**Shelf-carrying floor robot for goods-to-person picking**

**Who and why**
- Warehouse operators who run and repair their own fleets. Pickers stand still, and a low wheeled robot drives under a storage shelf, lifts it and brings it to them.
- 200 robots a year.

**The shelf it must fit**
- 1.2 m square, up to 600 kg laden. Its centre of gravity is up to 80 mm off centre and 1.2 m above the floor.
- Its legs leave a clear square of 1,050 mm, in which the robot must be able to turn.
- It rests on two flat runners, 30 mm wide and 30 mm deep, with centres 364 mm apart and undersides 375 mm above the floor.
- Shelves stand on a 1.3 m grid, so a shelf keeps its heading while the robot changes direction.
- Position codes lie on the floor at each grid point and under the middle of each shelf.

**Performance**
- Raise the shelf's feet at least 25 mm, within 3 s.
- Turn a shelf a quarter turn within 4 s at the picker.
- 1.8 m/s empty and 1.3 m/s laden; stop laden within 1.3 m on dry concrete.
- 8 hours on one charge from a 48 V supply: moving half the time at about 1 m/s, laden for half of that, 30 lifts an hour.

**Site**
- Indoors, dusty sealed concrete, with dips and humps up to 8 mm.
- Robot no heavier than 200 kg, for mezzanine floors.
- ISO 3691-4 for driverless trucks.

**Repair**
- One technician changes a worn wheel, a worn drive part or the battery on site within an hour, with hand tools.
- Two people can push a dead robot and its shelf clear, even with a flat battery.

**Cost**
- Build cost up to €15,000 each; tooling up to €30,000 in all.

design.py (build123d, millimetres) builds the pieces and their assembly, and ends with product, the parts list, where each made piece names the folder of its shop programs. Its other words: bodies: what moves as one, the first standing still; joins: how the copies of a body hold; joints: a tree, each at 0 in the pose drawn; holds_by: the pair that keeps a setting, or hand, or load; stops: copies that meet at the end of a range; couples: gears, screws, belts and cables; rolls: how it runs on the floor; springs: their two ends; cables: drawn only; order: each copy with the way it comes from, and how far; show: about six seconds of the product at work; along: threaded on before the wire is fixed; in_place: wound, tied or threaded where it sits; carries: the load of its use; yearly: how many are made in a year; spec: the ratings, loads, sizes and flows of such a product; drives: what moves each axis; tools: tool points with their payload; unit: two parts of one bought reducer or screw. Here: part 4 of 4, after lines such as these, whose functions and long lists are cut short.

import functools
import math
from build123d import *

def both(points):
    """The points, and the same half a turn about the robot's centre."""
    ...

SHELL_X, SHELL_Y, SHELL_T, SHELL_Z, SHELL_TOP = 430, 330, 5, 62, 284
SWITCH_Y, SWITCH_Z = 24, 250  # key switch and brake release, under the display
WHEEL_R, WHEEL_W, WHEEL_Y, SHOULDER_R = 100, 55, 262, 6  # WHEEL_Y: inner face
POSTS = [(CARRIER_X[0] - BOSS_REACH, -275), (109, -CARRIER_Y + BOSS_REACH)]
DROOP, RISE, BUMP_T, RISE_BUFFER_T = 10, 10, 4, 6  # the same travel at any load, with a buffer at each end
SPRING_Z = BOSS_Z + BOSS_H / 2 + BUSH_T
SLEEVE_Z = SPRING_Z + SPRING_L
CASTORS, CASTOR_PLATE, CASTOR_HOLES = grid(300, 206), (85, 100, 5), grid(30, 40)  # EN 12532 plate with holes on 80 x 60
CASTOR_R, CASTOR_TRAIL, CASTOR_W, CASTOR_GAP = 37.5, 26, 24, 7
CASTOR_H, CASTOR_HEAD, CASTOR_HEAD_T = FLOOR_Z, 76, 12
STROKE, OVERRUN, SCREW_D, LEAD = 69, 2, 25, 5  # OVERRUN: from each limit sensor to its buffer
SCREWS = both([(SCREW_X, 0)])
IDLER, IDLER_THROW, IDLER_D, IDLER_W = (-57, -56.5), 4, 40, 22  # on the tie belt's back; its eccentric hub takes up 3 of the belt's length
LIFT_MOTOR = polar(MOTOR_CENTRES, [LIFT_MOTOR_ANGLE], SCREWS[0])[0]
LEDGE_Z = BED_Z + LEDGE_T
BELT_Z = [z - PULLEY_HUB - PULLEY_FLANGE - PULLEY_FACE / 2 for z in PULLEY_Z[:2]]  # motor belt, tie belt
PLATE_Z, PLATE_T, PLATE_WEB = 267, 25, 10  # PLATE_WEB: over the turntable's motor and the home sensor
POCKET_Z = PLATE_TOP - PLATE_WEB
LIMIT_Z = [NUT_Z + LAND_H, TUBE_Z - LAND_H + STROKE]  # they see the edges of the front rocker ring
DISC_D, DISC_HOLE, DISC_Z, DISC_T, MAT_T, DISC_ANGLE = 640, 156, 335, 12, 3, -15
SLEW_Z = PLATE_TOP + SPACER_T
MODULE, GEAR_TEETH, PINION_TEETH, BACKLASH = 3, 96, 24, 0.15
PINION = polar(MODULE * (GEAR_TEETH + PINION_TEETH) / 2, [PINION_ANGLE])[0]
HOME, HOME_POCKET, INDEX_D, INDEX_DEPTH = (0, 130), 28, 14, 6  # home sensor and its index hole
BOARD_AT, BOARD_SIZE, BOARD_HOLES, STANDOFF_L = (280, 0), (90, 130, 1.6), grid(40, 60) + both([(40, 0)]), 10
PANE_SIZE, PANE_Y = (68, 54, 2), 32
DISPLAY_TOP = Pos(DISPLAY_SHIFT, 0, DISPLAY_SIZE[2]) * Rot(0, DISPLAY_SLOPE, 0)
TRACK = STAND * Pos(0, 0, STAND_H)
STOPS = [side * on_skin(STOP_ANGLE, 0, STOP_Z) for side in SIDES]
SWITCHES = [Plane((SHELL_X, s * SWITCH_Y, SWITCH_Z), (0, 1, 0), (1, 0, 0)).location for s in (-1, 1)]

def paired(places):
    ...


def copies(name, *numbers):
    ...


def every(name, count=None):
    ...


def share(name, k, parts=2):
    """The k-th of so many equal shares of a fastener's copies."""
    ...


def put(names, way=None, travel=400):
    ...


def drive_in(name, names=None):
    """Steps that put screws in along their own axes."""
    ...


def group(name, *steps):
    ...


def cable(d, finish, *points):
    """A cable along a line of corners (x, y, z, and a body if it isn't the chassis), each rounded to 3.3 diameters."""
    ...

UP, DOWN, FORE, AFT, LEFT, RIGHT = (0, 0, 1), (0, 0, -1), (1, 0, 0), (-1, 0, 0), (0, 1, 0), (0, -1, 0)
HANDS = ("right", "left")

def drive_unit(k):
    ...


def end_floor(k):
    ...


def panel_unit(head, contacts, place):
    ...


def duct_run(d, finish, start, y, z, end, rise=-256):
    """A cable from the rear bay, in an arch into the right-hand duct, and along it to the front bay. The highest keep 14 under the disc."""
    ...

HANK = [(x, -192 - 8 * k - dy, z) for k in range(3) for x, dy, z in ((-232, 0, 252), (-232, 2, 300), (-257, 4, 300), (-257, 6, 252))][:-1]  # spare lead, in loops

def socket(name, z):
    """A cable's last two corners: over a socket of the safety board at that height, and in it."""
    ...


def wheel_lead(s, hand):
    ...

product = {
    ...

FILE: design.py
    "joints": [
        *({"name": f"{hand} suspension", "type": "slide", "on": "chassis", "moves": f"{hand} carrier", "at": list(paired([TRACK])[k].position), "axis": UP, "range": [-DROOP, RISE], "holds_by": "load"} for k, hand in enumerate(HANDS)),
        *({"name": f"{hand} wheel", "type": "hinge", "on": f"{hand} carrier", "moves": f"{hand} wheel", "at": [0, (2 * k - 1) * (WHEEL_Y + WHEEL_W / 2), WHEEL_R], "axis": LEFT} for k, hand in enumerate(HANDS)),
        *({"name": f"castor swivel {n}", "type": "hinge", "on": "chassis", "moves": f"castor fork {n}", "at": [x, y, CASTOR_H - CASTOR_HEAD_T], "axis": UP} for n, (x, y) in enumerate(CASTORS, 1)),
        *({"name": f"castor axle {n}", "type": "hinge", "on": f"castor fork {n}", "moves": f"castor wheels {n}", "at": [x - CASTOR_TRAIL, y, CASTOR_R], "axis": LEFT} for n, (x, y) in enumerate(CASTORS, 1)),
        {"name": "lift", "type": "slide", "on": "chassis", "moves": "lift", "at": [0, 0, PLATE_Z], "axis": UP, "range": [-OVERRUN, STROKE + OVERRUN]},
        *({"name": name, "type": "hinge", "on": "chassis", "moves": name, "at": [*spot, LEDGE_Z], "axis": UP} for name, spot in (("front screw", SCREWS[0]), ("rear screw", SCREWS[1]), ("lift shaft", LIFT_MOTOR))),
        {"name": "idler", "type": "hinge", "on": "chassis", "moves": "idler", "at": [*IDLER, BELT_Z[1]], "axis": UP},
        {"name": "turntable", "type": "hinge", "on": "lift", "moves": "turntable", "at": [0, 0, SLEW_Z], "axis": UP},
        {"name": "pinion", "type": "hinge", "on": "lift", "moves": "pinion", "at": [*PINION, POCKET_Z], "axis": UP},
    ],
    "stops": [
        *({"joint": f"{hand} suspension", "at": RISE, "between": [f"Slide bush-{4 * k + 1}", f"Rise buffer-{2 * k + 1}"]} for k, hand in enumerate(HANDS)),
        *({"joint": f"{hand} suspension", "at": -DROOP, "between": [f"Slide bush-{4 * k + 2}", f"Bump ring-{2 * k + 1}"]} for k, hand in enumerate(HANDS)),
        {"joint": "lift", "at": -OVERRUN, "between": ["Ball nut-1", "Lift buffer-1"]},
        {"joint": "lift", "at": STROKE + OVERRUN, "between": ["Ball nut-1", "Lift buffer-3"]},
    ],
    "couples": [
        {"follows": "front screw", "drive": "lift", "ratio": -360 / LEAD, "between": ["Ball screw-1", "Ball nut-1"], "unit": True},  # the rear nut lifts in step with this one, but only one is named
        {"follows": "rear screw", "drive": "front screw", "between": ["Flanged pulley-2", "Flanged pulley-1"], "belt": "Tie belt-1"},
        {"follows": "lift shaft", "drive": "front screw", "between": ["Motor pulley-1", "Flanged pulley-3"], "belt": "Motor belt-1"},
        {"follows": "pinion", "drive": "turntable", "ratio": -GEAR_TEETH / PINION_TEETH, "between": ["Pinion-1", "Ring gear-1"]},
    ],
    # The castors carry the shelf, 1550 N each under 600 kg, and hold the body level up to 1700 N m; a laden stop asks 800
    # Each drive wheel presses with 690 N at any load, and the two grip with 830 N at a friction of 0.6
    # So it brakes at 1.1 m/s2 laden (1.0 m from 1.5 m/s) and 2 m/s2 empty (1.1 m from 2.1 m/s); laden, it starts at 0.5 m/s2
    "springs": [{"copy": f"Spring-{n + 1}", "from": [f"{HANDS[n // 2]} carrier", [x, y, SPRING_Z]], "to": ["chassis", [x, y, SLEEVE_Z]]} for n, (x, y) in enumerate(both(POSTS))],
    "drives": [
        *({"joint": f"{hand} wheel", "by": [f"Wheel motor-{k + 1}", f"Wheel flange-{k + 1}"], "rated": 32, "peak": 90, "speed": 1200, "brake": True} for k, hand in enumerate(HANDS)),
        {"joint": "lift", "by": ["Lift motor-1", "Lift motor shaft-1"], "rated": 12000, "peak": 24000, "speed": 25, "brake": True},
        {"joint": "turntable", "by": ["Turn motor-1", "Turn motor shaft-1"], "rated": 150, "peak": 250, "speed": 90, "brake": True},
    ],
    "tools": [{"on": "Disc-1", "at": [0, 0, DISC_Z + DISC_T + MAT_T], "payload_kg": 600}],
    "rolls": {"along": FORE, "wheels": [["right wheel", "Tyre-1"], ["left wheel", "Tyre-2"], *([f"castor axle {n}", f"Castor wheels-{n}"] for n in range(1, 5))]},
    "carries": [{"on": ["Disc mat-1"], "newtons": 5900}],
    # Rails
    #   48 V battery, 27 Ah, switched on by the key through its service wires: plus (16 mm2) by the 125 A fuse to the contactor, and by the 10 A branch fuse to the converter and the precharge unit; minus to the terminal block (16 mm2) and the converter
    #   48 V drive bus, 45 A running, 140 A for seconds: contactor, right-hand duct, terminal block; then by a 60 A fuse, 6 mm2 and 75 A plugs each wheel drive (18 A, 51 A at peak torque),
    #     by breaker 2 (40 A) the small drives (10 A each, 37 A together at peak), and by a 60 A fuse the shunt regulator, which takes the braking energy (0.9 kJ) that the battery can't
    #   24 V, 6 A: converter, right-hand duct, breaker 1 (6 A); then the computer (1.5 A at most), and the safety board (2.5 A with all brakes lifted), which feeds the safety controller and through it scanners, brakes and coils
    #   48 V charge, 20 A: dock contacts, charge controller, battery. The battery's service wires are fused at its port
    # Each motor, with its brake and encoder, hangs on its own drive by one hybrid cable
    # The CAN bus is one line, out and back in each lead: safety board, computer, left drive, small drives, right drive, battery, with a terminator on the board at each end
    # Both contacts of each stop button and both safe outputs of each scanner go to the safety controller, on test-pulsed channels; the key's third position resets it
    # Fields: each wheel's safety encoder reaches the controller by a lead of its own from its drive's signal plug, and both limit sensors reach it through the board
    #   From speed, direction and lift state it picks each scanner's field set, on three complementary pairs in the scanner's lead; it stops a raised lift over 1.5 m/s
    #   Under 0.3 m/s the computer may ask, on its own lead, for the narrow set that passes a shelf's legs, or for the dock's set, which leaves out the dock
    #   After a scanner's stop the robot starts again by itself once the field has been clear for 2 s; only the stop buttons need the key
    # A stop is of category 1: the halt line has the drives brake at once, and 1.5 s later the controller drops both STO lines, the brakes' supply and the coils of contactor and precharge unit
    #   These lines pass the board to each drive's socket. The controller reads the contactor's mirror contact before each reset
    #   The board's relay only holds the contactor back until the bus is precharged; it can't keep it in
    # The release switch sends 24 V from the board straight to the drives' release inputs, past computer and controller; the controller reads both lines and holds STO
    #   With a flat battery, the jack screws lift the braked wheels 6 off the floor, at any load
    # Limit and home sensors go to the safety board; cameras, displays and both scanners' data to the computer, which feeds the first two
    # The leads that ride on the lift have slack for its stroke
    # The drives' and the 24 V feeds are flat twin cable, drawn round at its thickness
    # Leads end on the faces of bought units, and only the wheel drives' plugs are drawn
    "cables": [
        # battery, power box, key switch and charger
        cable(7, "red rubber", (-314, -261, 190), (-314, -285, 190), (-314, -285, 244), (-351, -215, 250), (-351, -66, 250)),
        cable(3, "black rubber", (-306, -261, 196), (-306, -274, 196), (-310, -274, 250), (-333, -210, 250), (-333, -120, 250), (-333, -120, 264)),
        cable(7, "red rubber", (-338, -44, 250), (-338, -30, 250)),
        cable(3, "red rubber", (-328, -55, 260), (-328, -55, 274), (-328, -76, 274)),
        cable(3, "red rubber", (-322, -48, 258), (-294, -48, 258)),
        cable(3, "red rubber", (-280, -35, 250), (-280, -16, 250), (-298, -16, 250)),
        *(cable(2.4, "grey rubber", (421, -40, z - 14), (420, -80, z), (406, -143, z), (384, -191, z), (350, -236, z), (334, y, z + 14), (312, y, z + 14), (312, y, 269.5)) for y, z in ((-201, 276), (-184, 280))),
        cable(7, "black rubber", (-419, 32, 257), (-418, 34, 281), (-398, 105, 281), (-368, 105, 281)),
        cable(6, "black rubber", (-320, 156, 260), (-320, 182, 260), (-290, 283, 245), (-290, 283, 190), (-290, 261, 190)),
        # right-hand duct: both poles of the drive bus, 24 V, the battery's bus, the coils and mirror contact, and the battery's three service wires
        duct_run(7, "black rubber", [(-315, -30, 250), (-315, -200, 250), (-300, -258, 236), (-262, -306, 228)], -306, 306, [(257, -306, 303), (257, -217, 303), (257, -217, 269.5)], -262),
        duct_run(7, "black rubber", [(-296, -261, 186), (-296, -290, 186), (-255, -306, 186)], -306, 297, [(257, -306, 294), (257, -226, 294), (257, -226, 269.5)], -255),
        duct_run(4.2, "black rubber", [(-299, -120, 264), (-299, -120, 249.5), (-299, -205, 249.5), (-285, -256, 234), (-262, -296, 233)], -296, 306, [(240, -296, 310), (257, -134, 310), (257, -134, 275.5)]),
        duct_run(6, "grey rubber", [(-262, -261, 190), (-262, -285, 190)], -285, 306, [(236, -285, 298), (237, -140, 297), (262, -90, 292), *socket("battery", 290)]),
        duct_run(3.6, "white rubber", [(-302, -30, 250.5), (-295, -100, 250.5), (-295, -192, 250.5), *HANK, (-257, -216, 236), (-270, -268, 236)], -301, 312, [(228, -301, 313), (285, -90, 314), *socket("coil", 300)]),
        *(duct_run(2.4, finish, [(x, -261, 190), (x, y, 190)], y, 313, [(235, y, 318), (312, -262, z), (312, end, z), (312, end, 269.5)], x)
          for finish, x, y, z, end in (("#d9772b rubber", -252, -279, 307, -209), ("#2f62c4 rubber", -246, -291, 303, -217), ("#d9566b rubber", -240, -311, 299, -226))),
        # drives and motors
        cable(6, "white rubber", (183, -305, 213), (183, -305, 256), (270, -305, 256), (270, -230, 256)),
        cable(5, "white rubber", (200, -303, 141), (200, -303, 245), (240, -303, 245), (236, -250, 256), (236, -74, 262), *socket("right drive", 262)),
        cable(6, "white rubber", (-183, 305, 213), (-183, 305, 256), (-258, 305, 256), (-258, 305, 302), (232, 305, 313), (232, -140, 309), (257, -198, 304), (257, -198, 269.5)),
        cable(5, "white rubber", (-200, 303, 141), (-200, 303, 245), (-246, 296, 245), (-246, 296, 290), (240, 296, 290), (240, 30, 290), *socket("left drive", 280)),
        wheel_lead(1, "right"), wheel_lead(-1, "left"),
        cable(5, "red rubber", (312, -192, 269.5), (312, -192, 298), (312, -157, 298), (312, -157, 275.5)),
        cable(6, "red rubber", (257, -161, 275.5), (257, -161, 306), (280, -122, 306), (282, -82, 306), (290, -82, 205), (290, -140, 205), (290, -140, 150), (262, -140, 150)),
        cable(6, "black rubber", (262, -120, 132), (305, -120, 132), (305, 120, 132), (262, 120, 132)),
        cable(5, "white rubber", *socket("small drives", 272)[::-1], (277, -82, 272), (280, -82, 182), (262, -82, 182)),
        cable(5, "white rubber", (262, -76, 125), (280, -76, 125), (280, 76, 125), (262, 76, 125)),
        cable(5, "black rubber", (305, -20, 92), (270, -20, 92), (270, -20, 200), (248, -82, 205), (246, -82, 312), (246, -150, 312), (257, -183, 296), (257, -183, 269.5)),
        cable(8, "black rubber", (262, 90, 150), (292, 90, 150), (292, 28, 150), (174, 28, 150), (174, 28, 241), (174, 73, 241)),
        cable(8, "black rubber", (262, -100, 165), (292, -100, 165), (292, -44, 172), (170, -46, 172), (70, -48, 212), (20, -50, 212), (-80, -84, 172, "lift"), (-123, -84, 172, "lift")),
        # safety controller: stop buttons, reset, encoders, the computer's requests, scanners, and its lead to the board; the release switch
        cable(4, "yellow rubber", (-398, 122, 263), (-398, 122, 296), (-372, 200, 298), (-250, 283, 300), (300, 283, 300), (350, 210, 285), (350, 162, 270), (350, 162, 214)),
        cable(4, "yellow rubber", (398, -122, 223), (398, -122, 204), (322, -100, 204), (316, 120, 204), (335, 120, 204)),
        cable(3, "black rubber", (419, -24, 230), (419, -24, 214), (419, 82, 214), (400, 112, 205), (377, 112, 205)),
        cable(4, "white rubber", (200, -308, 141), (200, -308, 245), (250, -308, 245), (328, -200, 198), (328, -90, 198), (320, 132, 196), (335, 132, 196)),
        cable(4, "white rubber", (-200, 308, 141), (-200, 308, 245), (-270, 308, 245), (-274, 296, 310), (-236, 278, 306), (296, 278, 306), (344, 208, 293), (350, 150, 285), (350, 150, 214)),
        cable(4, "grey rubber", (325, 138, 250), (342, 138, 250), (342, 138, 214)),
        cable(6, "black rubber", (-356, 40, 150), (-356, 185, 150), (-356, 190, 290), (-258, 289, 296), (305, 289, 298), (360, 210, 280), (362, 162, 265), (362, 162, 214)),
        cable(6, "black rubber", (342, 24, 150), (314, 24, 150), (314, 120, 150), (335, 120, 150)),
        cable(6, "grey rubber", (345, 112, 214), (345, 112, 284), (300, 60, 284), *socket("controller", 284)),
        cable(4, "black rubber", (391, SWITCH_Y, 264), (318, SWITCH_Y, 264), *socket("release", 264)),
        # sensors, cameras and displays
        cable(3, "grey rubber", (194, 0, LIMIT_Z[0]), (246, 0, LIMIT_Z[0]), (246, 45, 205), (246, 84, 205), (246, 84, 262), *socket("low limit", 262)),
        cable(3, "grey rubber", (194, 0, LIMIT_Z[1]), (206, 0, LIMIT_Z[1]), (206, -6, 178), (252, -6, 178), (252, 45, 205), (252, 84, 205), (252, 84, 262), *socket("high limit", 262)),
        cable(3, "grey rubber", (*HOME, 264, "lift"), (*HOME, 175, "lift"), (51.5, 122, 175, "lift"), (51.5, 122, 256), (54, 90, 256), (70, 56, 190), (150, 46, 178), (262, 46, 178), (262, 52, 212), (262, 84, 212), (262, 84, 270), *socket("home", 270)),
        cable(4, "blue rubber", (0, 0, 291, "lift"), (0, 0, 204, "lift"), (50, 60, 200, "lift"), (55, 122, 182, "lift"), (55, 122, 250), (56, 94, 250), (68, 58, 184), (150, 46, 172), (278, 46, 172), (278, 84, 197), (272, 84, 250), (272, 123, 250)),
        cable(4, "blue rubber", (35, 20, 165), (56, 20, 165), (75, 46, 162), (284, 46, 162), (284, 84, 190), (282, 84, 244), (282, 123, 244)),
        cable(4, "blue rubber", (-348, 40, 142), (-348, 178, 142), (-346, 180, 284), (-254, 282, 284), (290, 282, 284), (290, 256, 250), (290, 233, 250)),
        cable(4, "blue rubber", (342, 0, 150), (326, 0, 150), (333, 20, 215), (333, 40, 252), (312, 100, 258), (312, 123, 258)),
        *(cable(3, "grey rubber", (380, y, 320), (378, y, z), (330, 45, z), (x, 95, 256), (x, 123, 256)) for y, z, x in ((-PANE_Y, 282, 298), (PANE_Y, 274, 304))),
        cable(4, "red rubber", (312, -116, 275.5), (312, -116, 298), *socket("supply", 298)),
        cable(4, "red rubber", (312, -134, 275.5), (312, -134, 312), (312, 100, 312), (300, 100, 266), (300, 123, 266)),
        cable(4, "black rubber", *socket("computer", 276)[::-1], (290, 92, 276), (290, 100, 250), (290, 123, 250)),
    ],
    "order": [
        # On a stand, with the underside free
        put("Base plate-1"), put(every("Bulkhead", 2), UP), put(every("Side wall", 2), UP), *end_floor(0), *end_floor(1),
        *(put([f"Castor {name}-{n}" for name in ("plate", "fork", "wheels")], DOWN, 120) for n in range(1, 5)), *drive_in("Castor screw"),
        put("Shunt regulator-1", DOWN, 120), *drive_in("Shunt screw"),
        *(step for k, out in enumerate((RIGHT, LEFT)) for step in (put(f"Wheel drive-{k + 1}", (AFT, FORE)[k], 60), put(copies("Drive plug", 3 * k + 1, 3 * k + 2, 3 * k + 3), out, 50))), *drive_in("Wheel drive screw"),
        put("Port trim-1", FORE, 250), put("Notch trim-1", RIGHT, 50), put("Notch trim-2", LEFT, 50),
        put(every("Small drive", 2), UP, 200), *drive_in("Small drive screw"), put("Safety controller-1", UP, 200), *drive_in("Controller screw"),
        *({"put": [f"Hatch cover-{n}"], "path": [[0, y, 0], [0, 0, 300]]} for n, y in ((1, -3), (2, 3))), *drive_in("Hatch screw"),
        put(every("Bump ring", 4), UP), *drive_unit(0), *drive_unit(1),
        put(every("Suspension post", 4), UP), *drive_in("Post foot screw"), put(every("Spring", 4), UP),
        *(step for n in range(1, 5) for step in (group(f"sleeve {n}", put(f"Spring sleeve-{n}"), put(f"Stop tube-{n}", DOWN, 20), put(f"Rise buffer-{n}", DOWN, 10)), put(f"@sleeve {n}", UP))), put(every("Post head screw"), UP, 60),
        # The tower is built, lined up and run on the bench; it is hoisted by eye bolts in the ring gear's M8 holes
        group("lift tower",
              put("Lift plate-1"), put(every("Nut tube", 2), DOWN, 20), *drive_in("Nut tube screw"), put("Bearing spacer-1", UP, 20),
              put(every("Guide post", 4), DOWN, 200), put(every("Stop washer", 4), UP, 20), *drive_in("Guide post screw"),
              put(["Turn motor-1", "Turn motor shaft-1"], DOWN, 180), *drive_in("Turn motor screw"), put("Pinion guard-1", UP, 20), *drive_in("Guard screw"),
              group("slewing ring", put(["Slewing inner ring-1", "Slewing outer ring-1"]), put("Ring gear-1", UP, 40), *drive_in("Outer ring screw")),
              put("@slewing ring", UP, 40), *drive_in("Inner ring screw"), put("Home sensor-1", DOWN, 160),
              put("Pinion-1", UP, 50), *drive_in("Set screw"),
              *(step for n in range(1, 5) for step in (
                  group(f"guide {n}", put(f"Guide tube-{n}"), put(f"Guide bush-{2 * n - 1}", UP, 40), put(f"Guide bush-{2 * n}", DOWN, 40)), put(f"@guide {n}", DOWN, 220))),
              *(step for n in (1, 2) for step in (
                  group(f"screw {n}", put([f"Ball screw-{n}", f"Ball nut-{n}"]), put(f"Lift buffer-{n + 2}", UP, 10), put(f"Screw stop-{n}", UP, 10), *drive_in("Screw stop screw", [f"Screw stop screw-{n}"]),
                        put(f"Rocker ring-{n}", UP, 140)),
                  put(f"@screw {n}", DOWN, 240))), put(every("Shoulder screw", 4), DOWN, 140),
              group("bed", put("Lift bed-1"), *(put([f"Screw bearing inner-{n}", f"Screw bearing outer-{n}"], UP, 40) for n in (1, 2)),
                    put(every("Bearing cap", 2), UP, 20), *drive_in("Bearing cap screw"), put(every("Lift buffer", 2), UP, 10), put(every("Bed pillar", 6), DOWN, 20), *drive_in("Pillar head screw"),
                    put("Limit bracket-1", UP, 40), *drive_in("Limit bracket screw"), put(every("Limit sensor", 2), FORE, 70),
                    put("Floor camera-1", UP, 200), *drive_in("Floor camera screw"), put(["Lift motor-1", "Lift motor shaft-1"], UP, 200), *drive_in("Lift motor screw"),
                    put("Idler post-1", DOWN, 80), put(["Idler hub-1", "Idler roller-1"], DOWN, 50), *drive_in("Idler screw")),
              put("@bed", DOWN, 280), *drive_in("Guide tube screw"), put(every("Lock nut", 2), DOWN, 100), {"put": every("Parallel key", 2), "path": [[6, 0, 0], [0, 0, -80]]},
              put(["Flanged pulley-3", "Motor pulley-1", "Pulley spacer-1"], DOWN, 90), put(every("Flanged pulley", 2), DOWN, 60),
              put(every("End washer", 3), DOWN, 20), *drive_in("End screw"),
              {"put": ["Motor belt-1"], "in_place": "wound"}, {"put": ["Tie belt-1"], "in_place": "wound"}),  # endless belts, slid on together with their pulleys
        put("@lift tower", UP), *drive_in("Pillar foot screw"), put("Belly cover-1", DOWN, 40), *drive_in("Belly screw"), put("Deck-1", UP, 100), *drive_in("Deck screw"),
        *({"put": [name], "in_place": "tied"} for name in ("Wheel lead tie-1", "Wheel lead tie-2", "Lift lead tie-1")),
        group("camera", put("Camera mount-1"), put("Shelf camera-1", UP, 60), *drive_in("Shelf camera screw"), put("Camera cover-1", DOWN, 50), *drive_in("Camera mount screw")),
        put("@camera", UP, 60), *drive_in("Camera cover screw"),
        put("Scanner-2", UP, 250), *drive_in("Scanner screw", share("Scanner screw", 1)),
        group("power pack", put("Battery-1"),
              group("tray", put("Power tray-1"), put(every("Clinch nut", 6), DOWN, 10), put(every("Grommet", 4), RIGHT, 20), put(["Contactor-1", "Main fuse-1", "Precharge unit-1"], UP, 70), *drive_in("Contactor screw")),
              put("@tray", UP, 150), *drive_in("Tray screw"), put("Charge controller-1", UP, 150), *drive_in("Charger screw"),
              group("cover", put("Power cover-1"), {"put": copies("Clinch nut", 7, 8), "path": [[0, 10, 0], [0, 0, -70]]}, put("Converter-1", DOWN, 70), *drive_in("Converter screw")),
              put("@cover", UP, 150), *drive_in("Power cover screw")),
        {"put": ["@power pack"], "path": [[0, 0, 0.2], [0, -620, 0]]}, *drive_in("Battery screw"),
        group("shelf", put("Equipment shelf-1"), put(copies("Clinch nut", 9, 10), DOWN, 50), put(every("Edge trim", 2), UP, 20), put("Mounting rail-1", UP, 20), *drive_in("Rail screw"), *(put(name, UP, 30) for name in ("Breaker-1", "Breaker-2", "Terminal block-1")),
              put(every("Standoff", len(BOARD_HOLES)), UP, 80), put("Safety board-1", UP, 80), *drive_in("Board screw"), put("Computer-1", UP, 80), *drive_in("Computer screw")),
        {"put": ["@shelf"], "path": [[10, 0, 0], [0, 0, 30], [240, 0, 0]]}, *drive_in("Shelf screw"), put("Scanner-1", UP), *drive_in("Scanner screw", share("Scanner screw", 0)),
        group("tower", put("Display housing-1"), put(every("Display", 2), Plane(DISPLAY_TOP).z_dir, 30), put(["Tower leg-1", "Right tower leg-1"], DOWN, 20), *drive_in("Display screw")), put("@tower", UP), *drive_in("Tower screw"),
        put(every("Wiring duct", 2), UP, 100), *drive_in("Duct screw"), {"put": ["Bundle tie-1"], "in_place": "tied"}, put("Sill-1", RIGHT, 20), put("Sill-2", LEFT, 20), *drive_in("Sill screw"),
        group("front shell", put("Front shell-1"), *panel_unit("Stop button-1", "Stop contacts-1", STOPS[0]),
              *panel_unit("Key switch-1", "Key contacts-1", SWITCHES[0]), *panel_unit("Release switch-1", "Release contacts-1", SWITCHES[1])), put("@front shell", FORE),
        group("rear shell", put("Rear shell-1"), *panel_unit("Stop button-2", "Stop contacts-2", STOPS[1]), put("Dock contacts-1", FORE, 300), *drive_in("Dock screw")), put("@rear shell", AFT), *drive_in("Shell screw"), *drive_in("Nose screw"),
        put("Disc-1", UP, 40), *drive_in("Disc screw"), put("Disc mat-1", UP, 30), put(every("Locating block", 8), UP, 30), *drive_in("Block screw"),
    ],
    "show": [{"move": {"roll": 400}, "seconds": 1.5}, {"move": {"lift": STROKE}, "seconds": 2.8}, {"move": {"turntable": 180}, "seconds": 2},
             {"move": {"roll": 0}, "seconds": 1.5}, {"move": {"lift": 0}, "seconds": 2.8}],
    "spec": {"size": [900, 2 * SHELL_Y, None], "volts": 48, "run_hours": 8,  # the length is over the stop buttons
             "grams": 170000},
}
